We run cart traffic in our own warehouses and want a low driverless robot that drives under a loaded cart, lifts it and carries it away.
Our own technicians will run and repair the robots, and every hour of repair is at our cost.

1. Lift and carry 300 kg, cart included. The load's centre may be 900 mm above the floor and 100 mm off the middle lengthwise.
2. Our carts have flat undersides 350 to 365 mm above the floor and at least 750 mm between their legs. Lift travel is 60 mm, done within 6 s, on a supporting face of at least 600 x 350 mm.
3. Drive at 0.9 m/s loaded and 1.3 m/s empty, climb 4% ramps, and keep driving over floor waves of 10 mm.
4. Turn on the spot in a 1,200 mm aisle. Weigh no more than 155 kg, for our goods lifts.
5. Work 8 hours on a 48 V battery at twelve trips an hour, each 80 m loaded and 80 m empty.
6. Charge at our wall docks: 54 V, 15 A, two sprung contacts 123 and 163 mm above the floor, standing 40 mm proud and pressing with 100 N together.
7. Work among people on foot, to ISO 3691-4. Stop within 0.6 m when loaded, on a dry level floor.
8. Indoor use, with dust and drips from wet carts.
9. Main switch and fuses must be reached without taking covers off. Any electronic unit must be exchangeable in 45 minutes with hand tools, leaving the lift in place.
10. We need 300 robots a year, at a price aim of EUR 15,000 each.
11. The maker is a sheet-metal and machining shop with two welders. It has no press tools, and EUR 60,000 for all tooling of this type.

# The design

**Loads that size the robot**

1. *Masses.* I plan for a 130 kg robot, so 430 kg rolls when loaded. A stop from 1.0 m/s in 0.8 s is 1.25 m/s² and takes 430 × 1.25 = 540 N at the tyres.
2. *Lift.* Payload and a 16 kg plate weigh 3.1 kN. With corners 500 mm apart lengthwise and the load 100 mm off centre, one end takes 70% of it, or about 1.07 kN a corner. Braking brings that to about 1.3 kN.

**Standing firm and still gripping**

3. *Plan.* Two driven wheels at mid-length turn the robot on the spot, with four swivel casters round them. The corners sweep a circle of 1,060 mm.
4. *Keeping the wheels down.* Fixed wheels would hang free over a dip. Sprung wheels with enough force for the loaded robot, 540 / 0.5 = 1.1 kN at a friction of 0.5, would carry about 85% of the empty robot's 1.28 kN and leave its casters almost unloaded. So each drive wheel shares a rocker with the caster at the far end. The near casters are fixed to the frame.
5. *Pivot place.* The body stands on the near casters and the two pivots. A pivot 115 mm from the wheel axis would put half the weight on the drive wheels. With the load 100 mm off, though, the body would tip at (300 × 15 + 110 × 115) × 9.81 / 270,000 = 0.6 m/s², less than a normal stop. At 200 mm the figure is 1.9 m/s². The price is grip: the drive wheels bear just over a quarter of the weight.
6. *Rocker.* A 10 mm plate carries gearbox, pivot boss and caster pad. It turns on a 20 mm pin in dry bushes. Rubber buffers stop it near 3° each way, which follows waves of about 13 mm.

**Driving torque**

7. Each wheel has a 400 W servo and a 16:1 right-angle gearbox: 1.27 × 16 × 0.9 = 18 N m rated, 54 N m peak. A 4% ramp with 2% rolling drag needs 253 N, or 10 N m a wheel. The stop needs 22 N m, within the peak. On 160 mm wheels, 3,000 rpm gives 1.57 m/s, and the speed monitor allows 1.5 empty and 1.0 loaded.

**Lifting 60 mm from 330 mm**

8. *Why not upright screws.* From lift bed to plate there are 115 mm. Stroke, nut and thrust bearings need 60 + 51 + 18 = 129 mm. I lay the ball screws flat, one at each corner, and let links turn their travel upward.
9. *Links.* A 110 mm link, held at its middle by a 55 mm link, raises its end in a straight line. It stands at 20° lowered and 63° raised, for 53 mm of nut travel. The vertical load goes to the seat under the plate's corner, and screw thrust and link thrust cancel inside that seat. Lowered, the worst corner needs 1,070 / tan 20.2° = 2.9 kN of thrust. The long links, 8 mm S355, then bend at 45 MPa at the middle eye.
10. *One motor.* Four lift servos with four drives would cost more and could drift out of level. One servo with a 20:1 worm reducer turns two shafts, two bevel gearboxes and all four screws. Rated force at the bottom is 1.27 × 20 × 0.5 × 0.8 × 2π / 0.005 × tan 20.2° = 4.7 kN, against 3.1 kN needed. The shaft under the heavier end carries about 6 N m, and its coupling is rated at 16. The motor's brake holds the load.

**Frame and covers for this shop**

11. *Frame.* Laser-cut S235, mostly 4 mm with windows to hold the mass down, locates itself by tabs and slots, which saves the two welders' jigs and time. Welding moves the lift's seats, so they are milled afterwards in one set-up with the guide tracks. Two diagonal braces in the bridge resist twist when one caster stands high.
12. *Covers.* Injection tools for covers this large would not fit the tooling money. Four skirt pieces and the upper band are vacuum-formed in 3 mm ABS, with 1.5° of draft.
13. *Drips.* A metal guard under the lift plate runs in a wiper seal at the deck, and a second seal closes the deck's rim.

**People, power and cables**

14. Safety scanners at two opposite corners look out through a waist in the covers. Each end has a contact edge and a stop button. The edge trips within 3 mm, as drawn only 0.5 mm before a flat wall reaches the button; formed covers vary more, so the button must sit deeper.
15. The 48 V, 30 Ah pack holds 1,440 Wh. Electronics take 3.9 A at 24 V, or about 105 W with the converter's loss. With 2% rolling drag, the stated trips need (84 + 26) × 80 × 12 / 3,600 = 29 W at the tyres, or about 50 W from the pack, so the sum gives 9 hours when new, but 7.4 with the pack aged to 80%; 8 hours over its life need a larger pack.
16. A two-pole breaker switches both pack and dock, so the electronics of a docked robot can also be made dead. It sits with four fuses in a plate in the flank. The plate has no room for the small fuses of the brake chopper and the 24 V branches, which would have to sit under the covers. Electronic fuses on the tray's two circuit boards are to take their place, and reset when the main switch is turned off and on; they aren't in the model yet.
17. Power runs along the right web and signals along the left. Grommets protect them at the bulkheads, and slack loops serve the rocking motors.

**Making**

- Frame, rockers, lift plate: mostly laser-cut, welded, then milled, reamed and tapped where fits matter; powder-coated.
- Lift seats and nut blocks: milled C45. Link pins: turned 42CrMo4, hardened and ground.
- Wheels: turned aluminium hubs with TPU moulded on.
- Electronics tray, top frame, deck: laser-cut 5052 aluminium.
- Bought: servos, reducers, ball screws, bearings, couplings, casters, battery, drives, scanners, computer and safety controller.

**Assembly**

1. Weld, machine and coat the frame.
2. Raise each finished rocker through the floor, pin it from the side, then fit wheels and casters.
3. Slide in the electronics tray, wired on the bench.
4. Fit reducer, shafts, screws and links. Turn each screw until its top seat lands, then clamp it, so the corners start level.
5. Fit scanners, contact edges, charging plate, switch plate and battery.
6. Fit far shell, side panels, band, lift plate and deck; push on the near shell last.

To exchange a unit on the tray, the lift plate (8 screws), near shell (4) and charging plate (2) come off. The looms are unplugged and four tray screws undone. The tray then lifts 28 mm over the bumper bar and draws out like a drawer. You asked for the lift to stay in place: may its top plate come off for this? If not, the tray's plugs and its two inner screws must be brought within reach from the near end, with a new layout to work out.

**Check against the brief**

| Need | Verdict |
|---|---|
| 300 kg, 60 mm | Met by calculation: 4.7 kN against 3.1 kN |
| Load centre 900 mm up, 100 mm off | Met by calculation: tips at 1.9 m/s², or 1.5 down a 4% ramp; stops at 1.25 |
| Lift within 6 s | Met by calculation: 213 motor turns, about 5 s |
| Cart fit | Met: 330 mm high, about 654 mm wide over screw heads; carts rise 25 to 40 mm |
| Supporting face | Met: 670 x 390 mm |
| Speeds, 4% ramp | Met by calculation: 0.9 and 1.3 m/s lie within the monitor's 1.0 and 1.5; 10 of 18 N m |
| 10 mm floor waves | Met by calculation for waves across the full width: about 13 mm; one-sided waves to be tested |
| Aisle | Met: 1,060 mm |
| Mass | 130 kg planned; to be weighed |
| 8 hours | Missed with an aged pack; to be tested |
| Docks | Met by calculation: bars centred at 123 and 163 mm, 23 mm behind the contact edge for 40 mm contacts; grip 170 N against 100 N |
| Stop within 0.6 m | To be tested: 0.4 m plus reaction; at a friction of 0.5 up to 0.52 m, which leaves too little for reaction, so loaded travel must be held to 0.9 m/s, from which it is up to 0.42 m |
| ISO 3691-4 | Not shown: performance levels to be worked out, then tested |
| Dust and drips | To be tested |
| Switch and fuses | Met in part: the main switch and four fuses are reached from outside; the others wait for the electronic fuses |
| 45-minute exchange, lift in place | Missed in part: the lift's top plate must come off, while its drive and links stay; the 45 minutes are to be tested, also for units off the tray |
| Tooling, 300 a year | Not shown: forming tools, tyre mould and welding hours to be worked out |
| Price | Not costed; one lift motor, formed covers and self-locating plates serve it |

Known weak spots:

- Grip is the main one. I estimate that a loaded stop needs a friction of about 0.5, or 0.65 with the load 100 mm toward the near end, and an empty one from full speed about 0.63, so a wet floor lengthens both. The scanners' stop fields are therefore set to cover the longest stop measured on wet and dry floors, level and down a 4% ramp, empty and with the load at either limit; where so long a field blocks an aisle, speed drops, at the cost of trip time, and below your stated speeds only if you agree.
- The wheel brakes release only with 24 V present. A robot with a flat pack must get power from a charger before it can be pushed. Stranded away from a dock, it needs a portable 54 V supply or a hand release, still to be designed.
- With one caster on a step, I estimate 70 MPa at the lift beds' weld ends, still to be measured and checked for fatigue; if too high, the beds must be thicker.

The robot isn't released until these stops are measured and the scanner fields set, because people walk beside it. A tray that comes out with the lift's top plate in place isn't in the model that follows, and waits for your answer.

design.py (build123d, millimetres) builds the pieces and their assembly, and ends with product, the parts list, where each made piece names the folder of its shop programs. Its other words: bodies: what moves as one, the first standing still; joins: how the copies of a body hold; joints: a tree, each at 0 in the pose drawn; stops: copies that meet at the end of a range; loops: pins that close a linkage; couples: gears, screws, belts and cables; rolls: how it runs on the floor; order: each copy with the way it comes from, and how far; show: about six seconds of the product at work; along: threaded on before the wire is fixed; carries: the load of its use; yearly: how many are made in a year; spec: the ratings, loads, sizes and flows of such a product; drives: what moves each axis; tools: tool points with their payload; harnesses: wires and cables with their ends, holds and runs, cut to length. Part 1 of 4:

FILE: design.py
"""Under-ride lifting robot: differential drive on two rockers, four casters, 60 mm screw-and-link lift for 300 kg."""
import math
from functools import cache

from build123d import *


# Body. Skirt, waist, band, deck and floor have their corners about the same four centres.
LENGTH, WIDTH, HEIGHT, CORNER_R = 950, 650, 330, 120
CORNER_X, CORNER_Y = WIDTH / 2 - CORNER_R, LENGTH / 2 - CORNER_R
WALL = 3  # formed ABS
DRAFT = 1.5
LEAN = math.tan(math.radians(DRAFT))
SKIRT_Z, SHOULDER_Z, WAIST_Z, BAND_Z, DECK_Z = 24, 187, 207, 274, 328
WAIST_R, SHOULDER_FILLET, COVE = 55, 10, 16
SEAM_Y, SEAM = 265, 1  # between far shell and side panels; the near shell ends with its corners, and draws off endways under the band
GROOVE_Y, GROOVE_W, GROOVE_RAMP, GROOVE_DEPTH = 85, 150, 42, 8
BAND_R, BAND_FILLET, BAND_OPEN_R = 112, 10, 45
SKIRT_SCREW_X, SKIRT_SCREW_Z = 194, (36, 169)
SHELL_SCREW_Y, PANEL_SCREW_Y = 348, 228
CHARGE_W, CHARGE_H, CHARGE_Z, CHARGE_SCREW_X = 152, 60, 143, 64
BAR_L, BAR_H, BAR_T, BAR_Z, BAR_SCREW_X = 146, 17, 10, 20, 40
INSULATOR_T, INSULATOR_FACE, INSULATOR_SINK, COUNTERBORE = 15, 467, 6, 11
EDGE_L, EDGE_H, NOTCH_W, NOTCH_Z = 352, 25, 356, 46
EDGE_DEPTH = 25  # it trips within 3, before the stop knob is touched, and gives 12 more before the skirt
EDGE_LEAD_X, EDGE_LEAD_D = -149, 8
DOOR_W, DOOR_Z = 316, 176  # battery door in the far end
DOOR_SCREWS = [(x, z) for x in (-150, 150) for z in (66, 156)]
SWITCH_Y, SWITCH_Z, SWITCH_W, SWITCH_H = -302, 143, 104, 64  # plate of the main switch and the fuses, flush in the right flank
SWITCH_BOLTS, SWITCH_WINDOW = (45, 24), (80, 54, 3)
BREAKER_X, BREAKER_BOLTS, BREAKER_KEY, POLE_W, POLE_CLAMPS = -20, 21, (14, 26), 19, 15
FUSES_AT, FUSE_HOLE, FUSE_DEPTH = [(x, z) for x in (10, 30) for z in (12, -12)], 16, 46  # right, lift and left drive, converter
CHARGE_BRACKET_T, CHARGE_LUG_W, CHARGE_LUG_X, DIODE_X = 8, 17, 125, 70
ROUTED_R, PANE_T, DEPTH_PANE_T, BRACKET_T, LIDAR_BRACKET_T = 3.5, 3, 1.5, 2, 4

# Fittings of the band and the deck
FITTING_X, FITTING_Z, CAMERA_EARS, LENS_D = 118, 300, 31, 18
STOP_HOLE, BUTTON_HOLE, STOP_STROKE = 22.3, 16.2, 4  # IEC 60947-5-1
SLOT_W, SLOT_H, SLOT_Y, SLOT_Z, SLOT_TILT, RECESS_W, RECESS_FLARE = 76, 10, -461, 287, 25, 104, 40
DISPLAY_Y, DISPLAY_W, DISPLAY_H, DISPLAY_EARS, SIDE_FITTING_Z = -90, 80, 26, 48, 303
BUTTON_Y = (15, 60, 105)  # power, reset, brake release
LAMP_X, LAMP_Y, LAMP_SLOT, LAMP_SCREW = 278, 250, (60, 13), 43  # in the band's underside
UP_CAMERA, BEZEL_D, BEZEL_SEAT, BEZEL_BORE = (200, -362), 42, 36, 30
DECK_T, DECK_GAP, PLATE_GAP = 3, 1, 3
SEAL_W, SEAL_T, SEAL_PRESS = 9, 1.5, 0.4  # under both edges of the deck
SIGNS = [(1, -1), (-1, -1), (-1, 1), (1, 1)]
BAND_SCREWS = [(sx * 270, sy * y) for sx, sy in SIGNS for y in (150, 350)] + [(-220, 420), (220, -420)]
DECK_SCREWS = BAND_SCREWS + [(-220, -345), (220, 345)]
# The deck only rests on these; with them it bears a tread of 800 N anywhere
DECK_RESTS = [(sx * 212, sy * 255) for sx, sy in SIGNS] + [(-215, 0), (215, 0), (-275, -40), (275, 40), (-185, -432), (-42, -408), (62, -432), (140, -352), (-70, 350), (70, 350), (-65, 425), (65, 425), (185, 432)]
DECK_POSTS = DECK_SCREWS + DECK_RESTS
TOP_Z, TOP_T, TOP_R = BAND_Z + WALL, 5, 93  # top frame
TOP_FACE = TOP_Z + TOP_T
CABLE_SLOT_AT, CABLE_SLOT = (-70, -372), (120, 40, 16)
CAMERA_FEET = 26
TIE_SLOT, TIE_BRIDGE = (9, 5), 11  # pairs of slots for cable ties
SIDE_TIES = [(-238, y) for y in (-290, -145, -25, 25, 75, 200, 310)] + [(238, y) for y in (295, 170, 45, -80, -205)]
END_TIES = [(-160, 368), (-20, 368), (120, 368), (10, -354), (80, -354), (-165, -366), (100, -378), (20, -378)]
BED_TIES = (39, -39, -150)

# Welded frame
FLOOR_Z, FLOOR_R, SHEET = 20, CORNER_R - WALL - 0.5, 4
FLOOR_TOP = FLOOR_Z + SHEET
WEB_X, WEB_TOP, POST_TOP, BUMPER_Y = 136, 200, 179, 452
WEB_OUT = WEB_X + SHEET
SHELF_T, SHELF_X, SHELF_Y = 10, 275, 405
FAR_SHELF_Z, FAR_SHELF_T = 130, 6  # over the rocking casters
FAR_SHELF_TOP = FAR_SHELF_Z + FAR_SHELF_T
SHELF_UNIT, SHELF_EARS = (218, 335), 46  # router
STAY_Y, STAY_Z, STAY_T, STAY_W = 110, 166, 6, 36
BEAM_X, BEAM_H = 247, 44  # over each wheel, from wing to wing
BED_Y, BED_T, BED_L, BED_W = 250, 8, 400, 96
BED_TOP = WEB_TOP + BED_T
BRIDGE_T, BRIDGE_W, BRIDGE_TOP, BRIDGE_WINDOW_X, BRIDGE_WINDOW_Y = 8, 92, 198, (55, 118), 26
BRACE_ROOT, BRACE_FOOT, BRACE_TOE, BRACE_R = (18, 40), (200, 230), 4, 5  # where the bridge's two braces leave it, and where they meet the webs
SKIM, BED_PADS, BRIDGE_PAD = 1, [(-210, -145), (-32, 32), (145, 210)], (-43, 43)  # seats of the lift, milled and tapped after welding
PILLAR_D, END_PILLAR, SIDE_PILLAR_X = 14, (158, 390), 222
GROMMET_AT, FAR_GROMMET_AT, WEB_GROMMET_AT, GROMMET_HOLE = (172, 148), (172, 168), (428, 158), 40
END_WINDOW_AT, END_WINDOW, TRIM_T = (365, 146), (130, 44, 12), 1.5  # in the webs, with edge trim where cables pass
SPLASH_Z = 124  # the webs are closed up to here beside the electrics
ARCH_X, ARCH_Z, MOTOR_BAY = 212, 126, ((144, 246), (-216, 48))  # ways for the rockers, which come in from below
TAB_L, TAB_H, TAB_PLAY = 24, 3.5, 0.2  # tabs and slots set the plates for welding
WEB_TABS, WING_TAB, SHELF_TABS, GUIDE_TABS, LUG_TAB_L = (-430, -270, 150, 430), 180, (285, 360), (130, 390), 16
FLOOR_WINDOW = 84

# Running gear
WHEEL_D, WHEEL_W, TRACK, TREAD = 160, 50, 540, 8
AXLE_Z, WHEEL_X = WHEEL_D / 2, TRACK / 2
WHEEL_IN, HUB_L, AXLE_D = WHEEL_X - WHEEL_W / 2, 39, 20
AXLE_KEY, AXLE_KEYWAY = 6, 2.8  # DIN 6885
CARRIER_X, CARRIER_T, GEAR_PILOT, GEAR_BOLTS = 230, 10, 60, 27
MOTOR_X, MOTOR_Y, WHEEL_RATIO = 179, -78, 16  # flange of the right motor
SERVO_PILOT, SERVO_PCD, SHAFT_D = 50, 70, 14  # 60 mm servo flange
CASTER_X, CASTER_Y, CASTER_H, CASTER_D, TRAIL, CASTER_BOLTS, CASTER_W, CASTER_T = 220, 345, 102, 75, 28, 37, 96, 4
SHELF_TOP = CASTER_H + SHELF_T
# On each side a rocker carries the drive wheel and the far caster. The body stands on the pivots and the near casters.
PIVOT_Y, PIVOT_Z, ROCK = 200, 55, 3
PIVOT_D, PIVOT_BORE, PIVOT_FLANGE, BOSS_D, BOSS_SPIGOT = 20, 23, 1.5, 36, 32  # flanged dry bushes to ISO 3547
FORK_X, CHEEK_T, CHEEK_W, REAMER_ROOM = (221, 285), 8, 44, 28
CHEEK_X, FORK_OUT = (FORK_X[0] - CHEEK_T, FORK_X[1]), FORK_X[1] + CHEEK_T
KEEPER_W, KEEPER_H, KEEPER_UP, KEEPER_BOLTS = 42, 20, 16, 12
BUFFER_D, BUFFER_T, CARRIER_MID = 32, 8, CARRIER_X + CARRIER_T / 2
TAIL_Y, TAIL_TAB, PAD_NECK, CASTER_PAD_T = 285, 260, (218, 230), 12
NOSE_Z = round(STAY_Z - BUFFER_T - (PIVOT_Y + STAY_Y) * math.tan(math.radians(ROCK)), 1)

# Lift: four Scott-Russell linkages, each worked by a ball screw that lies across the body
PLATE_L, PLATE_W, PLATE_R, STROKE = 670, 390, 20, 60
PLATE_T, PAD_T, RIB_X, RIB_H, GUARD_T, GUARD_H, GUARD_ROOM = 5, 2, 135, 22, 1.5, 60, 2
PLATE_Z = HEIGHT - PAD_T - PLATE_T
SCREW_Z, SEAT_X, LEAD, LIFT_RATIO = BED_TOP - SKIM + 30, 168, 5, 20
LINK, LINK_W, LINK_T, RISE = 110, 24, 8, 38
RUN, RUN_RAISED = (math.sqrt(LINK ** 2 - h ** 2) for h in (RISE, RISE + STROKE))
NUT_X, NUT_TRAVEL = SEAT_X - RUN, RUN - RUN_RAISED
LINK_ANGLE, LINK_RAISED = (math.degrees(math.asin(h / LINK)) for h in (RISE, RISE + STROKE))
NUT_D, NUT_L, NUT_FLANGE, NUT_PCD = 36, 51, 10, 47  # DIN 69051 nut 20 x 5
BLOCK_L, BLOCK_W, BLOCK_H, BLOCK_BORE = 30, 66, 48, NUT_D + 1  # the nut floats on shoulder screws, so that the tracks take the side loads
SHOULDER_L, SHOULDER_SEAT = 12, 7  # ISO 7379, in spot faces that leave the nut's flange its end play
NUT_BUFFER_T = 3  # the nut's upper stop
SEAT_IN = round(SEAT_X - RUN_RAISED - BLOCK_L / 2 - NUT_FLANGE + NUT_L + NUT_BUFFER_T, 1)
SEAT_OUT, SEAT_TOP, SEAT_BORE, COVER_BOLTS, COVER_T = 194, 24, 22, 16, 3
SEAT_BOLTS = [(x, y) for x in (155, 184) for y in (-26, 26)]
THRUST_D, THRUST_BORE, THRUST_W = 32, 15, 18  # a pair of 7002
PIN_D, PIN_PRESS, BUSH_D, PLAY = 12, 0.03, 14, 0.3  # the end play takes the tolerance of the links' plate
ROOT_D, COLLAR_D, ROLLER_SEAT, JOURNAL_D = 14, 17, PIN_D + 0.01, PIN_D - 0.02  # k5 under the guide wheels, f7 in the bushes
LINK_PIN_D, EYE_PRESS, TOP_EYE, TOP_PIN_END = 16, 0.025, 8, 62
SHORT_Y = BLOCK_W / 2 + 1 + PLAY
LONG_Y = SHORT_Y + LINK_T + 1 + PLAY
CLIP_Y, PIN_END, PIN_ROOT = LONG_Y + LINK_T + PLAY, 56, 19
CLIP_GROOVE, CLIP_T = 9, 1.1  # DIN 6799
TOP_SEAT_T, TOP_SEAT_W, TOP_SEAT_LUG, TOP_SEAT_BOLTS = 24, 84, 14, 34
ROLLER_D, TRACK_SPAN = 28, (48, 136)  # 6001
BEVEL_FEET, WORM_FEET, WORM_RISE, WORM_FLANGE = (21, 38), (27, 36), 30, 55
SHAFT_SPAN, KEY_Y, KEY_L, KEY_W, KEYWAY = (1, 176), (16, 164), 20, 5, 2.3  # DIN 6885 A
COUPLING_Y, COUPLING_D, COUPLING_HUB, COUPLING_DISC = 182, 33, 22, 10  # Oldham
CLAMP_D, CLAMP_SPAN, CLAMP_OFF, CLAMP_TURN = 34, (30.5, 38.5), 11, 30  # the bevel wheels' clamp hubs, in which each screw is timed
LIMIT_Y, LIMIT_BOLTS, LIMIT_GAP = 64, 14, 1  # the gap is half the sensors' range, and is set by their nuts
LIMIT_X = round(NUT_X + NUT_TRAVEL / 2)

# Lidars, on the diagonals of two corners
LIDAR_OUT, LIDAR_W, LIDAR_HEAD, LIDAR_Z, LIDAR_TOP = 72, 50, 44, 174, 262
LIDAR_SHADE_W = 56  # the bracket behind the head hides no more of the field than the waist does
LIDAR_CUT_W, LIDAR_CUT_OUT, LIDAR_CUT_R = 74, 108, 14
LIDAR_WAY_X = 292
FENDER_W, FENDER_T, FENDER_Z, FENDER_BOLTS = 66, 8, 203, 29
LIDAR_FOOT, LIDAR_BOLTS, LIDAR_LEADS = (24, 18), (20, 196), (7, 184)

# Electrics
TRAY_T, TRAY_W, TRAY_Y = 6, 248, (-444, 56)
TRAY_TOP = FLOOR_TOP + TRAY_T
TRAY_SCREWS = [(x, y) for x in (-117, 117) for y in (-424, -56)]
BATTERY_W, BATTERY_Y, BATTERY_H, RUNNER, RUNNER_WALL = 228, (70, 430), 122, 25, 1.5
BATTERY_Z = FLOOR_TOP + RUNNER
RETAINER_Z, RETAINER_T, LUG_X, RETAINER_BOLTS = 85, 5, 124, 60
GUIDE_X, GUIDE_Y, GUIDE_Z = BATTERY_W / 2 + 1, (100, 460), 62  # the battery's side guides
SPEAKER_AT, SPEAKER_EARS, SPEAKER_FOOT = (-280, -175), [(0, -33), (0, 33)], 4
DIODE_EARS = [(-38, 0), (38, 0)]
# On the tray: middle, and the fixing screws from there
DRIVES_AT, DRIVE_EARS = [(94, -135), (18, -135), (56, -135)], [(0, -72), (0, 72)]  # right, left, lift
COMPUTER_AT, COMPUTER_EARS = (-84, -360), [(x, y) for x in (-16, 16) for y in (-66, 66)]
SAFETY_AT, SAFETY_EARS = (-24, -362), [(0, -61), (0, 61)]
CONVERTER_AT, CONVERTER_EARS = (-60, -250), [(-48, 0), (48, 0)]
CONTACTORS_AT, CONTACTOR_EARS = [(90, -362), (38, -362)], [(0, -27), (0, 27)]  # drives, charging
IMU_AT, IMU_EARS = (-75, 15), [(0, -25), (0, 25)]
CHOPPER_AT, CHOPPER_EARS = (86, 0), [(0, -44), (0, 44)]
CONTROL_AT, CONTROL_SIZE = (-60, -138), (100, 140)
POWER_AT, POWER_SIZE = (58, -268), (110, 90)
FUSE_PLUG_AT, FUSE_PLUG_PEGS = (0, 6), [(-13.7, 3), (13.7, 3)]  # Mega-Fit header on the power board
LAMP_SIZE, BOARD_T, BOARD_INSET, BOARD_LIFT = (24, 96), 1.6, 5, 8

CLEAR = {3: 3.4, 4: 4.5, 5: 5.5, 6: 6.6, 8: 9}  # ISO 273
PITCH = {3: 0.5, 4: 0.7, 5: 0.8, 6: 1, 8: 1.25}
X, Y, Z = Vector(1, 0, 0), Vector(0, 1, 0), Vector(0, 0, 1)
CUT = Mode.SUBTRACT

# Sockets on the tops of bought units: plug, its size, and its place
DRIVE_SOCKETS = {"motor": ("Mega-Fit 2x3", (19, 13), (0, 48)), "encoder": ("Micro-Fit 2x3", (10, 7), (0, 20)), "bus": ("Micro-Fit 2x4", (13, 7), (0, -8)),
                 "safety": ("Micro-Fit 2x5", (16, 7), (0, -30)), "supply": ("XT30", (10.2, 5.2), (0, -50))}
COMPUTER_SOCKETS = {"supply": ("pluggable 3.81 4", (16, 11), (0, 46)), "lan": ("RJ45", (13.5, 13), (0, 24)), **{f"usb{k + 1}": ("USB-A", (16, 8), (0, 2 - 16 * k)) for k in range(4)}}
# No two of the safety controller's plugs are alike, and the 48 V of the precharge has one of its own
SAFETY_POLES, POLE_PITCH = {"supply": (6, 0, 28), "contactor": (5, -11, 46), "drives": (8, 0, 10), "far": (10, 0, -8), "near": (11, 0, -44)}, 3.81
SAFETY_SOCKETS = {**{name: (f"pluggable {POLE_PITCH} {n}", (n * POLE_PITCH + 0.8, 11), (x, y)) for name, (n, x, y) in SAFETY_POLES.items()},
                  "precharge": ("Mini-Fit 2x1", (5.4, 9.6), (15, 46)), "stops": ("Micro-Fit 2x7", (22, 7), (0, -26))}
CONVERTER_SOCKETS = {"in": ("XT30", (10.2, 5.2), (26, 0)), "out": ("Mini-Fit 2x1", (5.4, 9.6), (-26, 0))}
ROUTER_SOCKETS = {"supply": ("Micro-Fit 2x1", (4, 7), (30, 12)), **{f"lan{k + 1}": ("RJ45", (13.5, 13), (12 - 20 * k, 12)) for k in range(3)}}
IMU_SOCKETS = {"bus": ("JST PH 4", (10, 4.5), (0, 0))}
CHOPPER_SOCKETS = {"supply": ("XT30", (10.2, 5.2), (0, -26))}
DRIVE_H, COMPUTER_H, SAFETY_H, CONVERTER_H, ROUTER_H, IMU_H, CONTACTOR_H, BREAKER_H, CHOPPER_H, DIODE_H, SOCKET_H = 78, 104, 84, 28, 26, 18, 50, 50, 34, 24, 4


# ---------------------------------------------------------------- features

def both(v):
    return -v, v


def about(middle, size):
    return middle - size / 2, middle + size / 2


def four(x, y):
    return [(sx * x, sy * y) for sx, sy in SIGNS]


def on_circle(pcd):
    return four(*[pcd / 2 * math.cos(math.radians(45))] * 2)


def put(at, z=Z, x=None):
    """The place at a point, with its own z, and x, along the given ways."""
    return Plane(at, x or (Y if abs(Vector(z).X) > 0.9 else X), z).location


def block(x, y, z, mode=Mode.ADD):
    with Locations((sum(x) / 2, sum(y) / 2, sum(z) / 2)):
        Box(x[1] - x[0], y[1] - y[0], z[1] - z[0], mode=mode)


def rod(d, span, axis=Z, at=((0, 0),), mode=Mode.ADD):
    """Round bosses or bores along an axis; at holds the other two coordinates."""
    mid = sum(span) / 2
    with Locations(*[put((mid, a, b) if axis is X else (a, mid, b) if axis is Y else (a, b, mid), axis) for a, b in at]):
        Cylinder(d / 2, span[1] - span[0], mode=mode)


def holes(d, places):
    with Locations(*places):
        Circle(d / 2, mode=CUT)


def window(x, y, r):
    with Locations((sum(x) / 2, sum(y) / 2)):
        RectangleRounded(abs(x[1] - x[0]), abs(y[1] - y[0]), r, mode=CUT)


def tab(x, y, mode=Mode.ADD):
    """A plate's tab, or, cut, the slot that takes it."""
    play = TAB_PLAY * (mode is CUT)
    with Locations((sum(x) / 2, sum(y) / 2)):
        Rectangle(abs(x[1] - x[0]) + play, abs(y[1] - y[0]) + play, mode=mode)


def plan(r, mode=Mode.ADD):
    RectangleRounded(2 * (CORNER_X + r), 2 * (CORNER_Y + r), r, mode=mode)


def plate_plan(grow=0, mode=Mode.ADD):
    RectangleRounded(PLATE_W + 2 * grow, PLATE_L + 2 * grow, PLATE_R + grow, mode=mode)


def turned(*profile):
    """A solid of revolution about z through (diameter, z)."""
    with BuildPart() as p:
        with BuildSketch(Plane.XZ):
            Polygon(*[(d / 2, z) for d, z in profile], align=None)
        revolve(axis=Axis.Z)
    return p.part


def ring(outer, inner, low, high):
    return turned((inner, low), (outer, low), (outer, high), (inner, high))


def tapped(d, depth, places):
    """Blind threads, each with its core hole and drill point; a place's z points out of the work."""
    core, end = round(d - PITCH[d] + 0.01, 1), depth + 1.5 * PITCH[d]
    hole = turned((0, 0), (d, 0), (d, -depth), (core, -depth), (core, -end), (0, -end - 0.3 * core))
    add([place * hole for place in places], mode=CUT)


def countersunk(d, places):
    with Locations(*places):
        CounterSinkHole(CLEAR[d] / 2, 1.12 * d, counter_sink_angle=90)


def lead_in(part, radii, size=0.5):
    box = part.part.bounding_box()
    outermost = lambda e: any(abs(c - v) < 1e-4 for ends in (box.min, box.max) for c, v in zip(e.arc_center, ends))
    chamfer([e for e in part.edges().filter_by(GeomType.CIRCLE) if round(e.radius, 3) in radii and outermost(e)], size)


def keyway(d, width, depth, span, axis, mode):
    """A key or its way, on top of a shaft (on +x of an upright one), reaching depth past it."""
    reach = (0, d / 2 + depth)
    block(*((span, both(width / 2), reach) if axis is X else (both(width / 2), span, reach) if axis is Y else (reach, both(width / 2), span)), mode)


def bent_angle(width, foot, leg, t, lean=0):
    """A foot on z = 0 toward +y, and a leg that rises from the origin and leans away from the foot."""
    up, back = Vector(0, 1).rotate(Axis.Z, lean), Vector(t, 0).rotate(Axis.Z, lean)
    nook = Vector(t * math.tan(math.radians(45 - lean / 2)), t)
    with BuildPart() as p:
        with BuildSketch(Plane.YZ) as s:
            Polygon((0, 0), (foot, 0), (foot, t), nook, up * leg + back, up * leg, align=None)
            fillet(s.vertices().sort_by_distance(nook)[0], 1.5 * t)
            fillet(s.vertices().sort_by_distance((0, 0))[0], 2.5 * t)
        extrude(amount=width / 2, both=True)
    return p.part


def disc(d, t, bore=0):
    with BuildPart() as p:
        with BuildSketch():
            Circle(d / 2)
            if bore:
                holes(bore, [(0, 0)])
        extrude(amount=t)
    return p.part


def pane(w, h, t, r, hole=0, places=()):
    with BuildPart() as p:
        with BuildSketch():
            RectangleRounded(w, h, r) if r else Rectangle(w, h)
            if hole:
                holes(hole, places)
        extrude(amount=t)
    return p.part


# ---------------------------------------------------------------- covers

def skirt_r(z):
    return CORNER_R - (z - SKIRT_Z) * LEAN


def on_end(x, z, inset=0):
    """A place on the skirt's near end face; its z points outward."""
    return put((x, -CORNER_Y - skirt_r(z), z), (0, -1, LEAN)) * Pos(0, 0, -inset)


def on_side(y, z, side=1, inset=0):
    return put((side * (CORNER_X + skirt_r(z)), y, z), (side, 0, LEAN), Y * side) * Pos(0, 0, -inset)


def on_band(x, z=FITTING_Z):
    return put((x, -CORNER_Y - BAND_R + (DECK_Z - z) * LEAN, z), (0, -1, -LEAN))


def on_band_side(y, z=SIDE_FITTING_Z):
    return put((-CORNER_X - BAND_R + (DECK_Z - z) * LEAN, y, z), (-1, 0, -LEAN), -Y)


ON_RECESS = Pos(0, SLOT_Y, SLOT_Z) * Rot(90 + SLOT_TILT, 0, 0)
ON_CORNER = Pos(CORNER_X, -CORNER_Y) * Rot(0, 0, 45)  # its -y runs out along the diagonal


def skirt_area(plane, sunk=0, inset=0, past=0):
    """The section of skirt, shoulder and waist, filled in to the corners' centres."""
    slope = (WAIST_Z - SHOULDER_Z) / (skirt_r(SHOULDER_Z) - WAIST_R)
    drop = inset * (math.hypot(1, slope) - slope) + sunk
    low, knee, nook, high = SKIRT_Z - past, SHOULDER_Z - drop, WAIST_Z - drop, BAND_Z - SEAM + past
    with BuildSketch() as area:
        Polygon((0, low), *[(skirt_r(z) - inset - sunk, z) for z in (low, knee)], *[(WAIST_R - inset - (z - WAIST_Z) * LEAN, z) for z in (nook, high)], (0, high), align=None)
        fillet(area.vertices().filter_by_position(Axis.Y, knee - 1, knee + 1), SHOULDER_FILLET - inset)
        fillet(area.vertices().filter_by_position(Axis.Y, nook - 1, nook + 1), COVE + inset)
    return plane * area.face()


def skirt_wall(plane, sunk=0):
    return (skirt_area(plane, sunk) - skirt_area(plane, sunk, WALL)).face()


def across(y):
    return Plane((CORNER_X, y, 0), X, -Y)


@cache
def end_sweep(section, start=SEAM_Y):
    side, corner, end = section(across(-start)), section(across(-CORNER_Y)), section(Plane((CORNER_X, -CORNER_Y, 0), -Y, -X))
    with BuildPart() as p:
        if start < CORNER_Y:
            extrude(side, CORNER_Y - start, dir=-Y)
        revolve(corner, Axis((CORNER_X, -CORNER_Y, 0), -Z), 90)
        extrude(end, CORNER_X, dir=-X)
        mirror(about=Plane.YZ)
    return p.part


@cache
def side_sweep(section, near=CORNER_Y - SEAM, far=SEAM_Y - SEAM):
    a, b = GROOVE_Y - GROOVE_W / 2, GROOVE_Y + GROOVE_W / 2
    ease = [(f * GROOVE_RAMP, GROOVE_DEPTH * f * f * (3 - 2 * f)) for f in (0, 1 / 3, 2 / 3, 1)]
    ramps = [[section(across(y + way * s), sunk) for s, sunk in ease] for y, way in ((a, 1), (b, -1))]
    flats = [(section(across(-near)), a + near), (section(across(a + GROOVE_RAMP), GROOVE_DEPTH), GROOVE_W - 2 * GROOVE_RAMP), (section(across(b)), far - b)]
    with BuildPart() as p:
        for face, length in flats:
            extrude(face, length, dir=Y)
        for sections in ramps:
            loft(sections)
    return p.part


def lidar_cut():
    with BuildSketch() as s:
        with Locations(ON_CORNER):
            RectangleRounded(LIDAR_CUT_W, LIDAR_CUT_OUT, LIDAR_CUT_R, align=(Align.CENTER, Align.MAX))
    return s.sketch


def lidar_way():  # the near shell passes the lidar here as it is drawn off
    with BuildSketch() as s:
        with Locations((LIDAR_WAY_X, -CORNER_Y)):
            RectangleRounded(LIDAR_W, 2 * LIDAR_W, LIDAR_CUT_R, align=(Align.MAX, Align.CENTER))
    return s.sketch


def near_openings():
    with BuildSketch(Plane.XZ.offset(LENGTH / 2)) as s:
        with Locations((0, CHARGE_Z)):
            RectangleRounded(CHARGE_W, CHARGE_H, ROUTED_R)
        with Locations((0, NOTCH_Z)):
            RectangleRounded(NOTCH_W, NOTCH_Z - 10, ROUTED_R, align=(Align.CENTER, Align.MAX))
    return s.sketch


def far_openings():
    with BuildSketch(Plane.XZ.offset(LENGTH / 2)) as s:
        for w, top in ((NOTCH_W, NOTCH_Z), (DOOR_W + 2 * SEAM, DOOR_Z + SEAM)):
            with Locations((0, top)):
                Rectangle(w, top - 10, align=(Align.CENTER, Align.MAX))
        fillet(s.vertices(), ROUTED_R)
    return s.sketch


def switch_opening():
    with BuildSketch(Plane.YZ.offset(WIDTH / 2)) as s:
        with Locations((SWITCH_Y + SWITCH_W / 2 + SEAM, SWITCH_Z)):
            RectangleRounded(SWITCH_W + 10, SWITCH_H + 2 * SEAM, ROUTED_R + SEAM, align=(Align.MAX, Align.CENTER))
    return s.sketch


NEAR_SHELL_SCREWS = [on_end(x, z) for x in both(SKIRT_SCREW_X) for z in SKIRT_SCREW_Z]
TOE_SCREWS = {side: on_side(-SHELL_SCREW_Y, SKIRT_SCREW_Z[0], side) for side in (1, -1)}
SHELL_SCREWS = NEAR_SHELL_SCREWS + list(TOE_SCREWS.values())


def panel_screws(side):
    return [on_side(y, z, side) for y in both(PANEL_SCREW_Y) for z in SKIRT_SCREW_Z]


def wall_holes(d, places):
    with Locations(*places):
        Cylinder(d / 2, 2 * WALL + 2, mode=CUT)


def end_shell(start, openings, lidar_cuts, screws):
    blank, corners = end_sweep(skirt_wall, start), [Pos(0, 0, POST_TOP) * cut for cut in lidar_cuts]
    with BuildPart() as p:
        add(blank)
        extrude(openings, 12, dir=Y, mode=CUT)
        for corner in corners:
            extrude(corner, BAND_Z - POST_TOP, mode=CUT)
        wall_holes(CLEAR[4], screws)
    return p.part


def make_near_shell():
    return end_shell(CORNER_Y, near_openings(), [lidar_cut(), lidar_way()], NEAR_SHELL_SCREWS)


def make_far_shell():
    return end_shell(SEAM_Y, far_openings(), [lidar_cut()], SHELL_SCREWS)


def side_panel(*openings):
    blank = side_sweep(skirt_wall)
    with BuildPart() as p:
        add(blank)
        for opening in openings:
            extrude(opening, 12, dir=-X, mode=CUT)
        wall_holes(CLEAR[4], panel_screws(1) + [TOE_SCREWS[1]])
    return p.part


def make_right_panel():
    return side_panel(switch_opening())


def make_left_panel():
    return mirror(side_panel(), Plane.YZ)


def band_form(inset=0, high=DECK_Z, radius=BAND_FILLET):
    with BuildPart() as p:
        with BuildSketch(Plane.XY.offset(high)):
            plan(BAND_R - inset + (high - DECK_Z) * LEAN)
        extrude(amount=BAND_Z + inset - high)
        draft(p.faces().filter_by(lambda f: abs(f.normal_at().Z) < 0.5), Plane((0, 0, high), z_dir=-Z), DRAFT)
        fillet(p.edges().group_by(Axis.Z)[0], radius - inset)
        with BuildSketch(Plane(ON_RECESS).offset(-inset)):
            Rectangle(RECESS_W + 2 * inset * math.tan(math.radians(45 - RECESS_FLARE / 2)), 80)
        extrude(amount=20, taper=-RECESS_FLARE, mode=CUT)
    return p.part


DRIVING_CAMERA_SCREWS = [on_band(-FITTING_X + x) for x in both(CAMERA_EARS)]
DISPLAY_SCREWS = [on_band_side(DISPLAY_Y + y) for y in both(DISPLAY_EARS)]
HALVES = [Location(), Rot(0, 0, 180)]
STOPS = [half * on_band(FITTING_X) for half in HALVES]
BUTTONS = [on_band_side(y) for y in BUTTON_Y]


def make_band():
    outer, inner = band_form(), band_form(WALL, DECK_Z + 1)
    with BuildPart() as p:
        add(outer)
        add(inner, mode=CUT)
        with BuildSketch(Plane.XY.offset(BAND_Z)):
            plan(BAND_OPEN_R)
            with Locations(*four(LAMP_X, LAMP_Y)):
                SlotOverall(*LAMP_SLOT, rotation=90)
        extrude(amount=WALL, mode=CUT)
        with BuildSketch(put(ON_RECESS.position, -Y)):
            SlotOverall(SLOT_W, SLOT_H)
        extrude(amount=SLOT_H, both=True, mode=CUT)
        with BuildSketch(put(on_band_side(DISPLAY_Y).position, X)):
            RectangleRounded(DISPLAY_W, DISPLAY_H, ROUTED_R)
        extrude(amount=WALL + 1, both=True, mode=CUT)
        wall_holes(CLEAR[4], [Pos(x, y, BAND_Z) for x, y in BAND_SCREWS])
        wall_holes(CLEAR[3], DRIVING_CAMERA_SCREWS + DISPLAY_SCREWS)
        wall_holes(LENS_D, [on_band(-FITTING_X)])
        wall_holes(STOP_HOLE, STOPS)
        wall_holes(BUTTON_HOLE, BUTTONS)
    return p.part


def make_deck():
    with BuildPart() as p:
        with BuildSketch():
            plan(BAND_R - WALL - DECK_GAP)
            plate_plan(PLATE_GAP, CUT)
            holes(BEZEL_SEAT, [UP_CAMERA])
        extrude(amount=DECK_T)
        countersunk(3, [(x, y, DECK_T) for x, y in DECK_SCREWS])
    return p.part


DEPTH_BACK = ON_RECESS * Pos(0, 0, -30.5)  # the depth camera's back face
DEPTH_UP = (DEPTH_BACK.position.Z - TOP_FACE) / math.cos(math.radians(SLOT_TILT))
DEPTH_FOOT_Y = DEPTH_BACK.position.Y + DEPTH_UP * math.sin(math.radians(SLOT_TILT))
DEPTH_BOLTS, DEPTH_FOOT = 22.5, 16


def make_top_frame():
    with BuildPart() as p:
        with BuildSketch():
            plan(TOP_R)
            plate_plan(GUARD_ROOM, CUT)
            window(both(50), (-LENGTH / 2, DEPTH_FOOT_Y), 5)
            with Locations(CABLE_SLOT_AT):
                RectangleRounded(*CABLE_SLOT, mode=CUT)
            with Locations(*four(LAMP_X, LAMP_Y)):
                RectangleRounded(24, 72, 4, mode=CUT)
            for side in (1, -1):
                window((side * 254, side * 284), (side * -120, side * 10), 12)
            window(both(42), (388, 430), 12)
            for places, turn in ((SIDE_TIES, 90), (END_TIES, 0)):
                with Locations(*[Pos(x, y) * Rot(0, 0, turn) for x, y in places]), GridLocations(0, TIE_BRIDGE, 1, 2):
                    SlotOverall(*TIE_SLOT, mode=CUT)
            holes(CLEAR[4], DECK_SCREWS)
            holes(CLEAR[6], four(*END_PILLAR) + four(SIDE_PILLAR_X, STAY_Y))
            holes(3, [(x, y + dy) for x, y in four(LAMP_X, LAMP_Y) for dy in both(LAMP_SCREW)] + [(x, DEPTH_FOOT_Y + DEPTH_FOOT) for x in both(DEPTH_BOLTS)])
            holes(4, [(UP_CAMERA[0] + x, UP_CAMERA[1]) for x in both(CAMERA_FEET)])
        extrude(amount=TOP_T)
        countersunk(4, [put((x, y, 0), -Z) for x, y in DECK_RESTS])
    return p.part


SPACER_D, SPACER_L, SPACER_THREADS = 10, DECK_Z - DECK_T - TOP_FACE, [(4, 14), (3, 10)]


@cache
def make_deck_spacer():
    with BuildPart() as p:
        rod(SPACER_D, (0, SPACER_L))
        tapped(*SPACER_THREADS[0], [put((0, 0, 0), -Z)])
        tapped(*SPACER_THREADS[1], [Pos(0, 0, SPACER_L)])
    return p.part


BEZEL_PROUD, BEZEL_SPIGOT, GLASS_D = HEIGHT - DECK_Z, BEZEL_SEAT - 0.6, 33


def make_bezel():
    return turned((BEZEL_BORE, -DECK_T), (BEZEL_SPIGOT, -DECK_T), (BEZEL_SPIGOT, 0), (BEZEL_D, 0), (BEZEL_D, BEZEL_PROUD - 0.5), (BEZEL_D - 1, BEZEL_PROUD), (GLASS_D, BEZEL_PROUD), (GLASS_D, 0), (BEZEL_BORE, 0))


def make_deck_window():
    return disc(GLASS_D - 0.3, BEZEL_PROUD)


def make_floor_window():
    return disc(FLOOR_WINDOW + 16, PANE_T)


def make_depth_window():
    return pane(SLOT_W + 14, SLOT_H + 8, DEPTH_PANE_T, 2)


@cache
def make_lamp_lens():
    return pane(LAMP_SLOT[1] + 9, LAMP_SLOT[0] + 9, PANE_T, 3)


DOOR_MID = (DOOR_Z + NOTCH_Z + SEAM) / 2


def make_battery_door():
    return pane(DOOR_W, DOOR_Z - NOTCH_Z - SEAM, WALL, 3, CLEAR[4], [(x, z - DOOR_MID) for x, z in DOOR_SCREWS])


def make_switch_plate():
    with BuildPart() as p:
        with BuildSketch():
            RectangleRounded(SWITCH_W, SWITCH_H, ROUTED_R)
            holes(CLEAR[4], four(*SWITCH_BOLTS))
            window(about(BREAKER_X, BREAKER_KEY[0] + 1), about(0, BREAKER_KEY[1] + 1), 1)
            with Locations(*FUSES_AT):
                RectangleRounded(FUSE_HOLE, FUSE_HOLE, 0.5, mode=CUT)
        extrude(amount=WALL)
        countersunk(3, [(BREAKER_X, z, WALL) for z in both(BREAKER_BOLTS)])
    return p.part


# ---------------------------------------------------------------- welded frame

LIDAR_FEET = [ON_CORNER * Pos(x, -LIDAR_FOOT[0]) for x in both(LIDAR_FOOT[1])]
IN_FLOOR, IN_WEB = (FLOOR_TOP - TAB_H, FLOOR_TOP), (WEB_OUT - TAB_H, WEB_OUT)  # how far the tabs reach
CHARGE_LUG_Y = INSULATOR_T + CHARGE_BRACKET_T - INSULATOR_FACE
POST_FOOT = 0.15  # the posts lean with the skirt, and stand on their inner edge


def post_r(z):
    return skirt_r(z) - WALL - SHEET


def make_floor():
    with BuildPart() as p:
        with BuildSketch():
            plan(FLOOR_R)
            for s in (1, -1):
                window((s * (WHEEL_IN - 6), s * WIDTH), (6 - WHEEL_D / 2, GROOVE_Y + GROOVE_W / 2), 14)
                window(both(NOTCH_W / 2), (s * (BUMPER_Y + SHEET), s * LENGTH), 2)
                for span, along in (MOTOR_BAY, (FORK_X, (0, BED_Y)), ((ARCH_X, FORK_X[1]), (PAD_NECK[1] - 4, CASTER_Y))):
                    window([s * x for x in span], along, 6)
                for x in CHEEK_X:
                    tab((s * x, s * (x + CHEEK_T)), about(PIVOT_Y, TAB_L), CUT)
                for y in WEB_TABS:
                    tab((s * WEB_X, s * WEB_OUT), about(y, TAB_L), CUT)
                for y in (*both(BED_Y), PIVOT_Y):
                    tab(about(s * WING_TAB, TAB_L), about(y, SHEET), CUT)
            for span in ((-400, -270), (-230, -90)):
                window(both(90), span, 20)
            for span in ((95, 230), (270, 405)):
                window(both(62), span, 20)
            holes(152, four(CASTER_X, CASTER_Y))
            holes(FLOOR_WINDOW + 20, [(0, 0)])
            holes(4, TRAY_SCREWS)
            holes(4, ears([SPEAKER_AT], SPEAKER_EARS))
            with Locations(SPEAKER_AT), GridLocations(10, 0, 3, 1):
                SlotOverall(30, 5, rotation=90, mode=CUT)
        extrude(amount=SHEET)
    return p.part


@cache
def make_web():
    step = NOTCH_Z + 4
    half = [(BUMPER_Y, FLOOR_TOP), (BUMPER_Y, step), *[(CORNER_Y + post_r(z), z) for z in (step, POST_TOP)], (CORNER_Y + WAIST_R - 5, WEB_TOP)]
    with BuildPart() as p:
        with BuildSketch():
            Polygon(*half, *[(-y, z) for y, z in half[::-1]], align=None)
            window(both(76), (SPLASH_Z, 172), 15)
            window((-230, -142), (SPLASH_Z, 165), 15)
            with Locations((-END_WINDOW_AT[0], END_WINDOW_AT[1])):
                RectangleRounded(*END_WINDOW, mode=CUT)
            window((STAY_Y + 20, PIVOT_Y - 20), (SPLASH_Z, 165), 15)
            window((285, 405), (78, 118), 12)
            window((300, 396), (146, 170), 8)
            holes(GROMMET_HOLE, [WEB_GROMMET_AT])
            for y in WEB_TABS:
                tab(about(y, TAB_L), IN_FLOOR)
            for y in SHELF_TABS:
                tab(about(-y, TAB_L), (CASTER_H, SHELF_TOP), CUT)
                tab(about(y, TAB_L), (FAR_SHELF_Z, FAR_SHELF_TOP), CUT)
            for y in (*both(STAY_Y), PIVOT_Y):
                tab(about(y, TAB_L), (STAY_Z, STAY_Z + STAY_T), CUT)
            for y in GUIDE_TABS:
                tab(about(y, TAB_L), (GUIDE_Z, GUIDE_Z + SHEET), CUT)
            tab((BATTERY_Y[1] - STAY_T, BATTERY_Y[1]), about(RETAINER_Z, LUG_TAB_L), CUT)
            tab((CHARGE_LUG_Y, CHARGE_LUG_Y + STAY_T), about(CHARGE_Z, LUG_TAB_L), CUT)
            tab(both(TAB_L / 2), (BRIDGE_TOP - BRIDGE_T, WEB_TOP), CUT)
        extrude(amount=SHEET)
    return p.part


def wing(grommet, *windows):
    with BuildPart() as p:
        with BuildSketch():
            Polygon((WEB_OUT, FLOOR_TOP), *[(CORNER_X + post_r(z), z) for z in (FLOOR_TOP, POST_TOP)], (CORNER_X + WAIST_R - 5, WEB_TOP), (WEB_OUT, WEB_TOP), align=None)
            tab(about(WING_TAB, TAB_L), IN_FLOOR)
            holes(GROMMET_HOLE, [grommet])
            for x, z in windows:
                window(x, z, 12)
        extrude(amount=SHEET)
    return p.part


@cache
def make_wing():
    return wing(GROMMET_AT, ((165, 290), (44, 86)), ((220, 290), (128, 168)))


@cache
def make_far_wing():
    return wing(FAR_GROMMET_AT, ((ARCH_X, FORK_X[1]), (0, ARCH_Z)))


WING_FACE = BED_Y + SHEET / 2


def shelf(t, outer_edge, *threads):
    with BuildPart() as p:
        with BuildSketch() as s:
            Polygon((WEB_OUT, WING_FACE), *outer_edge, (SHELF_X, SHELF_Y), (WEB_OUT, SHELF_Y), align=None)
            fillet(s.vertices().sort_by_distance((SHELF_X, SHELF_Y))[0], 20)
            for y in SHELF_TABS:
                tab(IN_WEB, about(y, TAB_L))
            holes(PILLAR_D + TAB_PLAY, [END_PILLAR])
            holes(5, [(f.position.X, -f.position.Y) for f in LIDAR_FEET])
            for d, places in threads:
                holes(d, places)
        extrude(amount=t)
    return p.part


CASTER_HOLES = [(CASTER_X + x, CASTER_Y + y) for x, y in four(CASTER_BOLTS, CASTER_BOLTS)]


@cache
def make_caster_shelf():  # it reaches the side post, and keeps the wheel's spray from the main switch and the router
    return shelf(SHELF_T, [(CORNER_X + post_r(SHELF_TOP), y) for y in (WING_FACE, CORNER_Y)], (8, CASTER_HOLES), (4, [(SHELF_UNIT[0] + x, SHELF_UNIT[1]) for x in both(SHELF_EARS)]))


@cache
def make_far_shelf():
    return shelf(FAR_SHELF_T, [(SHELF_X, WING_FACE)])


def stay(y, *pillars):
    with BuildPart() as p:
        with BuildSketch():
            with Locations((WEB_OUT, y)):
                Rectangle(FORK_OUT + STAY_T - WEB_OUT, STAY_W, align=(Align.MIN, Align.CENTER))
            tab(IN_WEB, about(y, TAB_L))
            for x in pillars:
                holes(PILLAR_D + TAB_PLAY, [(x, y)])
        extrude(amount=STAY_T)
    return p.part


@cache
def make_cross_stay():
    return stay(STAY_Y, SIDE_PILLAR_X)


@cache
def make_pivot_stay():
    return stay(PIVOT_Y)


KEEPER_HOLES = [(y, PIVOT_Z + KEEPER_UP) for y in both(KEEPER_BOLTS)]


@cache
def make_pivot_cheek():  # each pair is reamed in line after welding
    side = [(CHEEK_W / 2, FLOOR_TOP), (CHEEK_W / 2, PIVOT_Z + 2 * KEEPER_UP), (TAB_L / 2, STAY_Z)]
    with BuildPart() as p:
        with BuildSketch():
            Polygon(*side, *[(-y, z) for y, z in side[::-1]], align=None)
            tab(both(TAB_L / 2), IN_FLOOR)
            holes(PIVOT_D, [(0, PIVOT_Z)])
            holes(5, KEEPER_HOLES)
        extrude(amount=CHEEK_T)
    return p.part


@cache
def make_pivot_gusset():  # ties the inner cheek to the web
    with BuildPart() as p:
        with BuildSketch():
            with Locations((WEB_OUT, FLOOR_TOP)):
                Rectangle(CHEEK_X[0] - WEB_OUT, STAY_Z - FLOOR_TOP, align=Align.MIN)
            tab(about(WING_TAB, TAB_L), IN_FLOOR)
            window(about(CHEEK_X[0], REAMER_ROOM), about(PIVOT_Z, REAMER_ROOM), 6)
        extrude(amount=SHEET)
    return p.part


@cache
def make_wheel_beam():
    half, relief = BED_Y - SHEET / 2, STAY_Y - STAY_W
    with BuildPart() as p:
        with BuildSketch():
            side = [(relief - 10, 4), (relief, 0), (half, 0), (half, WEB_TOP - STAY_Z - STAY_T), (STAY_Y + STAY_W, BEAM_H)]
            Polygon(*side, *[(-y, z) for y, z in side[::-1]], align=None)
        extrude(amount=STAY_T)
    return p.part


@cache
def bed_plate():
    with BuildPart() as p:
        with BuildSketch() as s:
            Rectangle(BED_L, BED_W)
            with Locations((LIMIT_X, 0)):
                Rectangle(2 * LIMIT_BOLTS + 20, LIMIT_Y + 28, align=(Align.CENTER, Align.MIN))
            fillet(s.vertices(), 5)
            holes(6, four(*BEVEL_FEET) + [(s * x, y) for x, y in SEAT_BOLTS for s in (1, -1)])
            holes(9, [(x, 10 - BED_W / 2) for x in BED_TIES])
            holes(4, [(LIMIT_X + x, LIMIT_Y + 18) for x in both(LIMIT_BOLTS)])
        extrude(amount=BED_T)
    return p.part


def with_pads(plate, t, pads):
    with BuildPart() as p:
        add(plate)
        for span in pads:
            block(span, both(BED_W), (t - SKIM, t), CUT)
    return p.part


@cache
def make_lift_bed():
    return with_pads(bed_plate(), BED_T, BED_PADS)


TRACK_H = SCREW_Z - ROLLER_D / 2 - BED_TOP


@cache
def make_track():  # its top is milled after welding, in one set-up with the pads of the screw's seats
    with BuildPart() as p:
        block(TRACK_SPAN, both(LINK_T / 2), both(TRACK_H / 2))
    return p.part

def bridge_plate():  # its diagonal braces reach under the beds, and keep the frame from twisting when one caster stands high
    with BuildPart() as p:
        with BuildSketch() as outline:
            Rectangle(2 * WEB_X, BRIDGE_W)
            with PolarLocations(0, 2):
                Polygon(*[(x, BRIDGE_W / 2) for x in BRACE_ROOT], *[(WEB_X, y) for y in BRACE_FOOT], (WEB_X - BRACE_TOE, BRACE_FOOT[1]), align=None)
            fillet(outline.vertices().sort_by_distance((0, 0))[:4], BRACE_R)
            tab(both(WEB_X + TAB_H), both(TAB_L / 2))
            holes(6, four(*WORM_FEET))
            holes(4, [(x, 0) for x in both(CAMERA_FEET)])
            for s in (1, -1):
                window([s * x for x in BRIDGE_WINDOW_X], both(BRIDGE_WINDOW_Y), 10)
        extrude(amount=BRIDGE_T)
    return p.part


def make_bridge():
    return with_pads(bridge_plate(), BRIDGE_T, [BRIDGE_PAD])


POST_H, POST_STEP = POST_TOP - FLOOR_TOP, NOTCH_Z + 4 - FLOOR_TOP


@cache
def make_end_post():
    inner, notch = WEB_X - 3, NOTCH_W / 2
    with BuildPart() as p:
        with BuildSketch():
            Polygon((notch, POST_FOOT), (CORNER_X, POST_FOOT), (CORNER_X, POST_H), (inner, POST_H), (inner, POST_STEP), (notch, POST_STEP), align=None)
            holes(4, [(SKIRT_SCREW_X, z - FLOOR_TOP) for z in SKIRT_SCREW_Z] + [(x, z - FLOOR_TOP) for x, z in DOOR_SCREWS[2:]])
            window((160, 190), (POST_STEP + 24, POST_H - 32), 8)
        extrude(amount=SHEET)
    return p.part


def side_post_outline(*edge):
    back = PANEL_SCREW_Y - 9
    Polygon((back, POST_FOOT), (CORNER_Y, POST_FOOT), *edge, (back, POST_H), align=None)
    holes(4, [(PANEL_SCREW_Y, z - FLOOR_TOP) for z in SKIRT_SCREW_Z] + [(SHELL_SCREW_Y, SKIRT_SCREW_Z[0] - FLOOR_TOP)])


@cache
def make_side_post():
    toe, lap = 24, SEAM_Y + 10
    with BuildPart() as p:
        with BuildSketch():
            side_post_outline((CORNER_Y, toe), (lap, toe), (lap, POST_H))
        extrude(amount=SHEET)
    return p.part


def make_breaker_post():
    with BuildPart() as p:
        with BuildSketch():
            side_post_outline((CORNER_Y, POST_H))
            with Locations((-SWITCH_Y, SWITCH_Z - FLOOR_TOP)):
                RectangleRounded(*SWITCH_WINDOW, mode=CUT)
                holes(4, four(*SWITCH_BOLTS))
        extrude(amount=SHEET)
    return p.part


EDGE_Z, RAIL_SCREW_X = FLOOR_Z + EDGE_H / 2, (-160, 0, 160)
BUMPER_H = NOTCH_Z + 2 - FLOOR_TOP


@cache
def make_bumper_bar():
    level = EDGE_Z - FLOOR_TOP - BUMPER_H / 2
    with BuildPart() as p:
        with BuildSketch():
            Rectangle(NOTCH_W, BUMPER_H)
            holes(4, [(x, level) for x in RAIL_SCREW_X])
            holes(EDGE_LEAD_D, [(-EDGE_LEAD_X, level)])
        extrude(amount=SHEET)
    return p.part


def make_charge_bracket():  # it unbolts with the charging plate, and frees the way for the tray
    with BuildPart() as p:
        with BuildSketch():
            RectangleRounded(2 * WEB_X - 8, LUG_TAB_L, 3)
            holes(CLEAR[5], [(x, 0) for x in both(CHARGE_LUG_X)])
            holes(5, [(x, 0) for x in both(CHARGE_SCREW_X)])
            holes(4, ears([(DIODE_X, 0)], DIODE_EARS))
        extrude(amount=CHARGE_BRACKET_T)
    return p.part


@cache
def make_runner():
    with BuildPart() as p:
        with BuildSketch(Plane.XZ):
            RectangleRounded(RUNNER, RUNNER, 2 * RUNNER_WALL)
            RectangleRounded(RUNNER - 2 * RUNNER_WALL, RUNNER - 2 * RUNNER_WALL, RUNNER_WALL, mode=CUT)
        extrude(amount=BATTERY_Y[0] - BATTERY_Y[1])
    return p.part


LUG_W = WEB_X - BATTERY_W / 2 - 2


def web_lug(width, height, screw_x):
    with BuildPart() as p:
        with BuildSketch():
            Rectangle(width, height)
            tab((width / 2, width / 2 + TAB_H), both(LUG_TAB_L / 2))
            holes(5, [(screw_x - WEB_X + width / 2, 0)])
        extrude(amount=STAY_T)
    return p.part


@cache
def make_battery_lug():
    return web_lug(LUG_W, 30, LUG_X)


@cache
def make_charge_lug():
    return web_lug(CHARGE_LUG_W, 22, CHARGE_LUG_X)


@cache
def make_battery_guide():  # flared from the door's jamb to the pack's width, ahead of the lugs
    back, mouth = GUIDE_Y
    throat = (GUIDE_X, BATTERY_Y[1] + 2)
    with BuildPart() as p:
        with BuildSketch() as s:
            Polygon((GUIDE_X, back), (WEB_X, back), (WEB_X, mouth), (WEB_X - 3, mouth), throat, align=None)
            fillet(s.vertices().sort_by_distance(throat)[0], 15)
            for y in GUIDE_TABS:
                tab((WEB_X, WEB_X + TAB_H), about(y, TAB_L))
        extrude(amount=SHEET)
    return p.part


def pillar(length):
    with BuildPart() as p:
        rod(PILLAR_D, (-length, 0))
        tapped(6, 14, [Location()])
    return p.part


@cache
def make_end_pillar():
    return pillar(TOP_Z - CASTER_H)


@cache
def make_far_pillar():
    return pillar(TOP_Z - FAR_SHELF_Z)


@cache
def make_side_pillar():
    return pillar(TOP_Z - STAY_Z)


# ---------------------------------------------------------------- rockers and wheels

@cache
def make_carrier():  # the rocker's beam: stop nose, gearbox seat, pivot and tail
    seat, low, high, keel, tip = 42, AXLE_Z - 40, AXLE_Z + 40, PIVOT_Z - 27, -STAY_Y - 10
    with BuildPart() as p:
        with BuildSketch() as s:
            Polygon((-seat, low), (seat, low), (PIVOT_Y - 20, keel), (PIVOT_Y + 20, keel), (TAIL_Y, CASTER_H - 20), (TAIL_Y, CASTER_H), (PIVOT_Y - 20, CASTER_H), (seat, high),
                    (-seat, high), (tip + 28, NOSE_Z), (tip, NOSE_Z), (tip, NOSE_Z - 14), (-seat, AXLE_Z), align=None)
            fillet(s.vertices(), 5)
            tab(about(TAIL_TAB, TAB_L), (CASTER_H, SHELF_TOP - 2))
            holes(GEAR_PILOT, [(0, AXLE_Z)])
            holes(CLEAR[6], [(y, AXLE_Z + z) for y, z in four(GEAR_BOLTS, GEAR_BOLTS)])
            holes(BOSS_SPIGOT + TAB_PLAY, [(PIVOT_Y, PIVOT_Z)])
        extrude(amount=CARRIER_T)
        lead_in(p, [GEAR_PILOT / 2])
    return p.part


@cache
def make_caster_pad():
    (inner, outer), (near, far) = about(CASTER_X, CASTER_W), about(CASTER_Y, CASTER_W)
    with BuildPart() as p:
        with BuildSketch() as s:
            Polygon(PAD_NECK, (outer, PAD_NECK[1]), (outer, far), (inner, far), (inner, near), (PAD_NECK[0], near), align=None)
            fillet(s.vertices(), 7)
            tab(about(CARRIER_MID, CARRIER_T), about(TAIL_TAB, TAB_L), CUT)
            holes(8, CASTER_HOLES)
        extrude(amount=CASTER_PAD_T)
    return p.part


BOSS_SPAN = FORK_X[0] + PLAY + PIVOT_FLANGE, FORK_X[1] - PLAY - PIVOT_FLANGE
BOSS_L, BOSS_STEP = round(BOSS_SPAN[1] - BOSS_SPAN[0], 1), round(CARRIER_X + CARRIER_T - BOSS_SPAN[0], 1)


@cache
def make_pivot_boss():  # reamed after welding
    with BuildPart() as p:
        rod(BOSS_SPIGOT, (0, BOSS_STEP))
        rod(BOSS_D, (BOSS_STEP, BOSS_L))
        rod(PIVOT_BORE, (0, BOSS_L), mode=CUT)
        lead_in(p, [PIVOT_BORE / 2, BOSS_SPIGOT / 2])
    return p.part


PIVOT_RUN, PIVOT_SPAN = PIVOT_D - 0.04, (CHEEK_X[0] - 2 - FORK_OUT, 10)  # f7; from the outer cheek's face
KEEPER_FLAT, KEEPER_SLOT = KEEPER_UP - KEEPER_H / 2 - 0.1, SHEET + PLAY


@cache
def make_pivot_pin():  # the keeper lies in its slot; the thread takes a puller
    with BuildPart() as p:
        rod(PIVOT_RUN, PIVOT_SPAN)
        chamfer(p.edges().filter_by(GeomType.CIRCLE), 1)
        block((KEEPER_FLAT, PIVOT_D), both(PIVOT_D), (0, KEEPER_SLOT), CUT)
        tapped(6, 12, [Pos(0, 0, PIVOT_SPAN[1])])
    return p.part


@cache
def make_pin_keeper():
    return pane(KEEPER_W, KEEPER_H, SHEET, 3, CLEAR[5], [(y, 0) for y in both(KEEPER_BOLTS)])


@cache
def make_buffer():
    return disc(BUFFER_D, BUFFER_T)


RIM_D = WHEEL_D - 2 * TREAD
HUB_DISH = [(RIM_D - 16, WHEEL_W), (RIM_D - 24, HUB_L)]


@cache
def make_wheel_hub():
    blank = turned((AXLE_D, 0.5), (AXLE_D + 1, 0), (RIM_D, 0), (RIM_D, WHEEL_W), *HUB_DISH, (AXLE_D, HUB_L))
    with BuildPart() as p:
        add(blank)
        with PolarLocations(42, 6):
            Hole(12)
        keyway(AXLE_D, AXLE_KEY, AXLE_KEYWAY, (0, HUB_L), Z, CUT)  # DIN 6885
    return p.part


@cache
def make_tyre():
    with BuildPart() as p:
        rod(WHEEL_D, (0, WHEEL_W))
        fillet(p.edges().filter_by(GeomType.CIRCLE), 4)
        rod(RIM_D, (0, WHEEL_W), mode=CUT)
    return p.part


@cache
def make_wheel_washer():
    return disc(34, SHEET, CLEAR[8])


# ---------------------------------------------------------------- lift

PLATE_SCREWS = [(x, y + dy) for x, y in four(SEAT_X, BED_Y) for dy in both(TOP_SEAT_BOLTS)]


def make_lift_plate():
    with BuildPart() as p:
        with BuildSketch():
            plate_plan()
        extrude(amount=PLATE_T)
        countersunk(5, [(x, y, PLATE_T) for x, y in PLATE_SCREWS])
    return p.part


def make_plate_pad():
    return pane(PLATE_W, PLATE_L, PAD_T, PLATE_R, 12, PLATE_SCREWS)  # holes over the plate's screws


@cache
def make_plate_rib():
    half = PLATE_L / 2 - 20
    with BuildPart() as p:
        with BuildSketch():
            Polygon((half, 0), (-half, 0), (-half, -8), (-BED_Y, -RIB_H), (BED_Y, -RIB_H), (half, -8), align=None)
        extrude(amount=PLATE_T)
    return p.part


@cache
def make_plate_guard():  # half of the apron under the plate; flush with its edge, so that the seal wipes both
    with BuildPart() as p:
        with BuildSketch(Plane.XZ):
            with Locations(Pos(0, PLATE_W / 2) * Rot(0, 0, 90)):
                plate_plan()
                plate_plan(-GUARD_T, CUT)
            with Locations((0, PLATE_W / 2)):
                Rectangle(2 * PLATE_L, PLATE_W, align=(Align.CENTER, Align.MIN), mode=CUT)
        extrude(amount=GUARD_H)
    return p.part


def link(length, bores):
    with BuildPart() as p:
        with BuildSketch():
            SlotCenterPoint((length / 2, 0), (length, 0), LINK_W)
            for x, d in bores:
                holes(d, [(x, 0)])
        extrude(amount=LINK_T)
    return p.part


@cache
def make_long_link():
    return link(LINK, [(0, BUSH_D), (LINK / 2, BUSH_D), (LINK, TOP_EYE)])


@cache
def make_short_link():
    return link(LINK / 2, [(0, BUSH_D), (LINK / 2, ROOT_D)])


def pin_end(d):
    """From the circlip's groove to the chamfered tip."""
    far = CLIP_Y + CLIP_T + 0.05
    return [(d, CLIP_Y), (CLIP_GROOVE, CLIP_Y), (CLIP_GROOVE, far), (d, far), (d, PIN_END - 1), (d - 1.2, PIN_END)]


def double_ended(half):
    tip = half[-1][1]
    return turned((0, -tip), *[(d, -z) for d, z in half[::-1]], *half, (0, tip))


def eye_seat(stock=0):
    """From the shoulder that a short link is pressed against to the journal."""
    d, far = ROOT_D + EYE_PRESS + stock, SHORT_Y + LINK_T
    return [(LINK_PIN_D, SHORT_Y), (d, SHORT_Y), (d, far - 0.7), (d - 0.8, far), (JOURNAL_D + stock, far)]


@cache
def make_link_pin():
    return double_ended(eye_seat() + pin_end(JOURNAL_D))
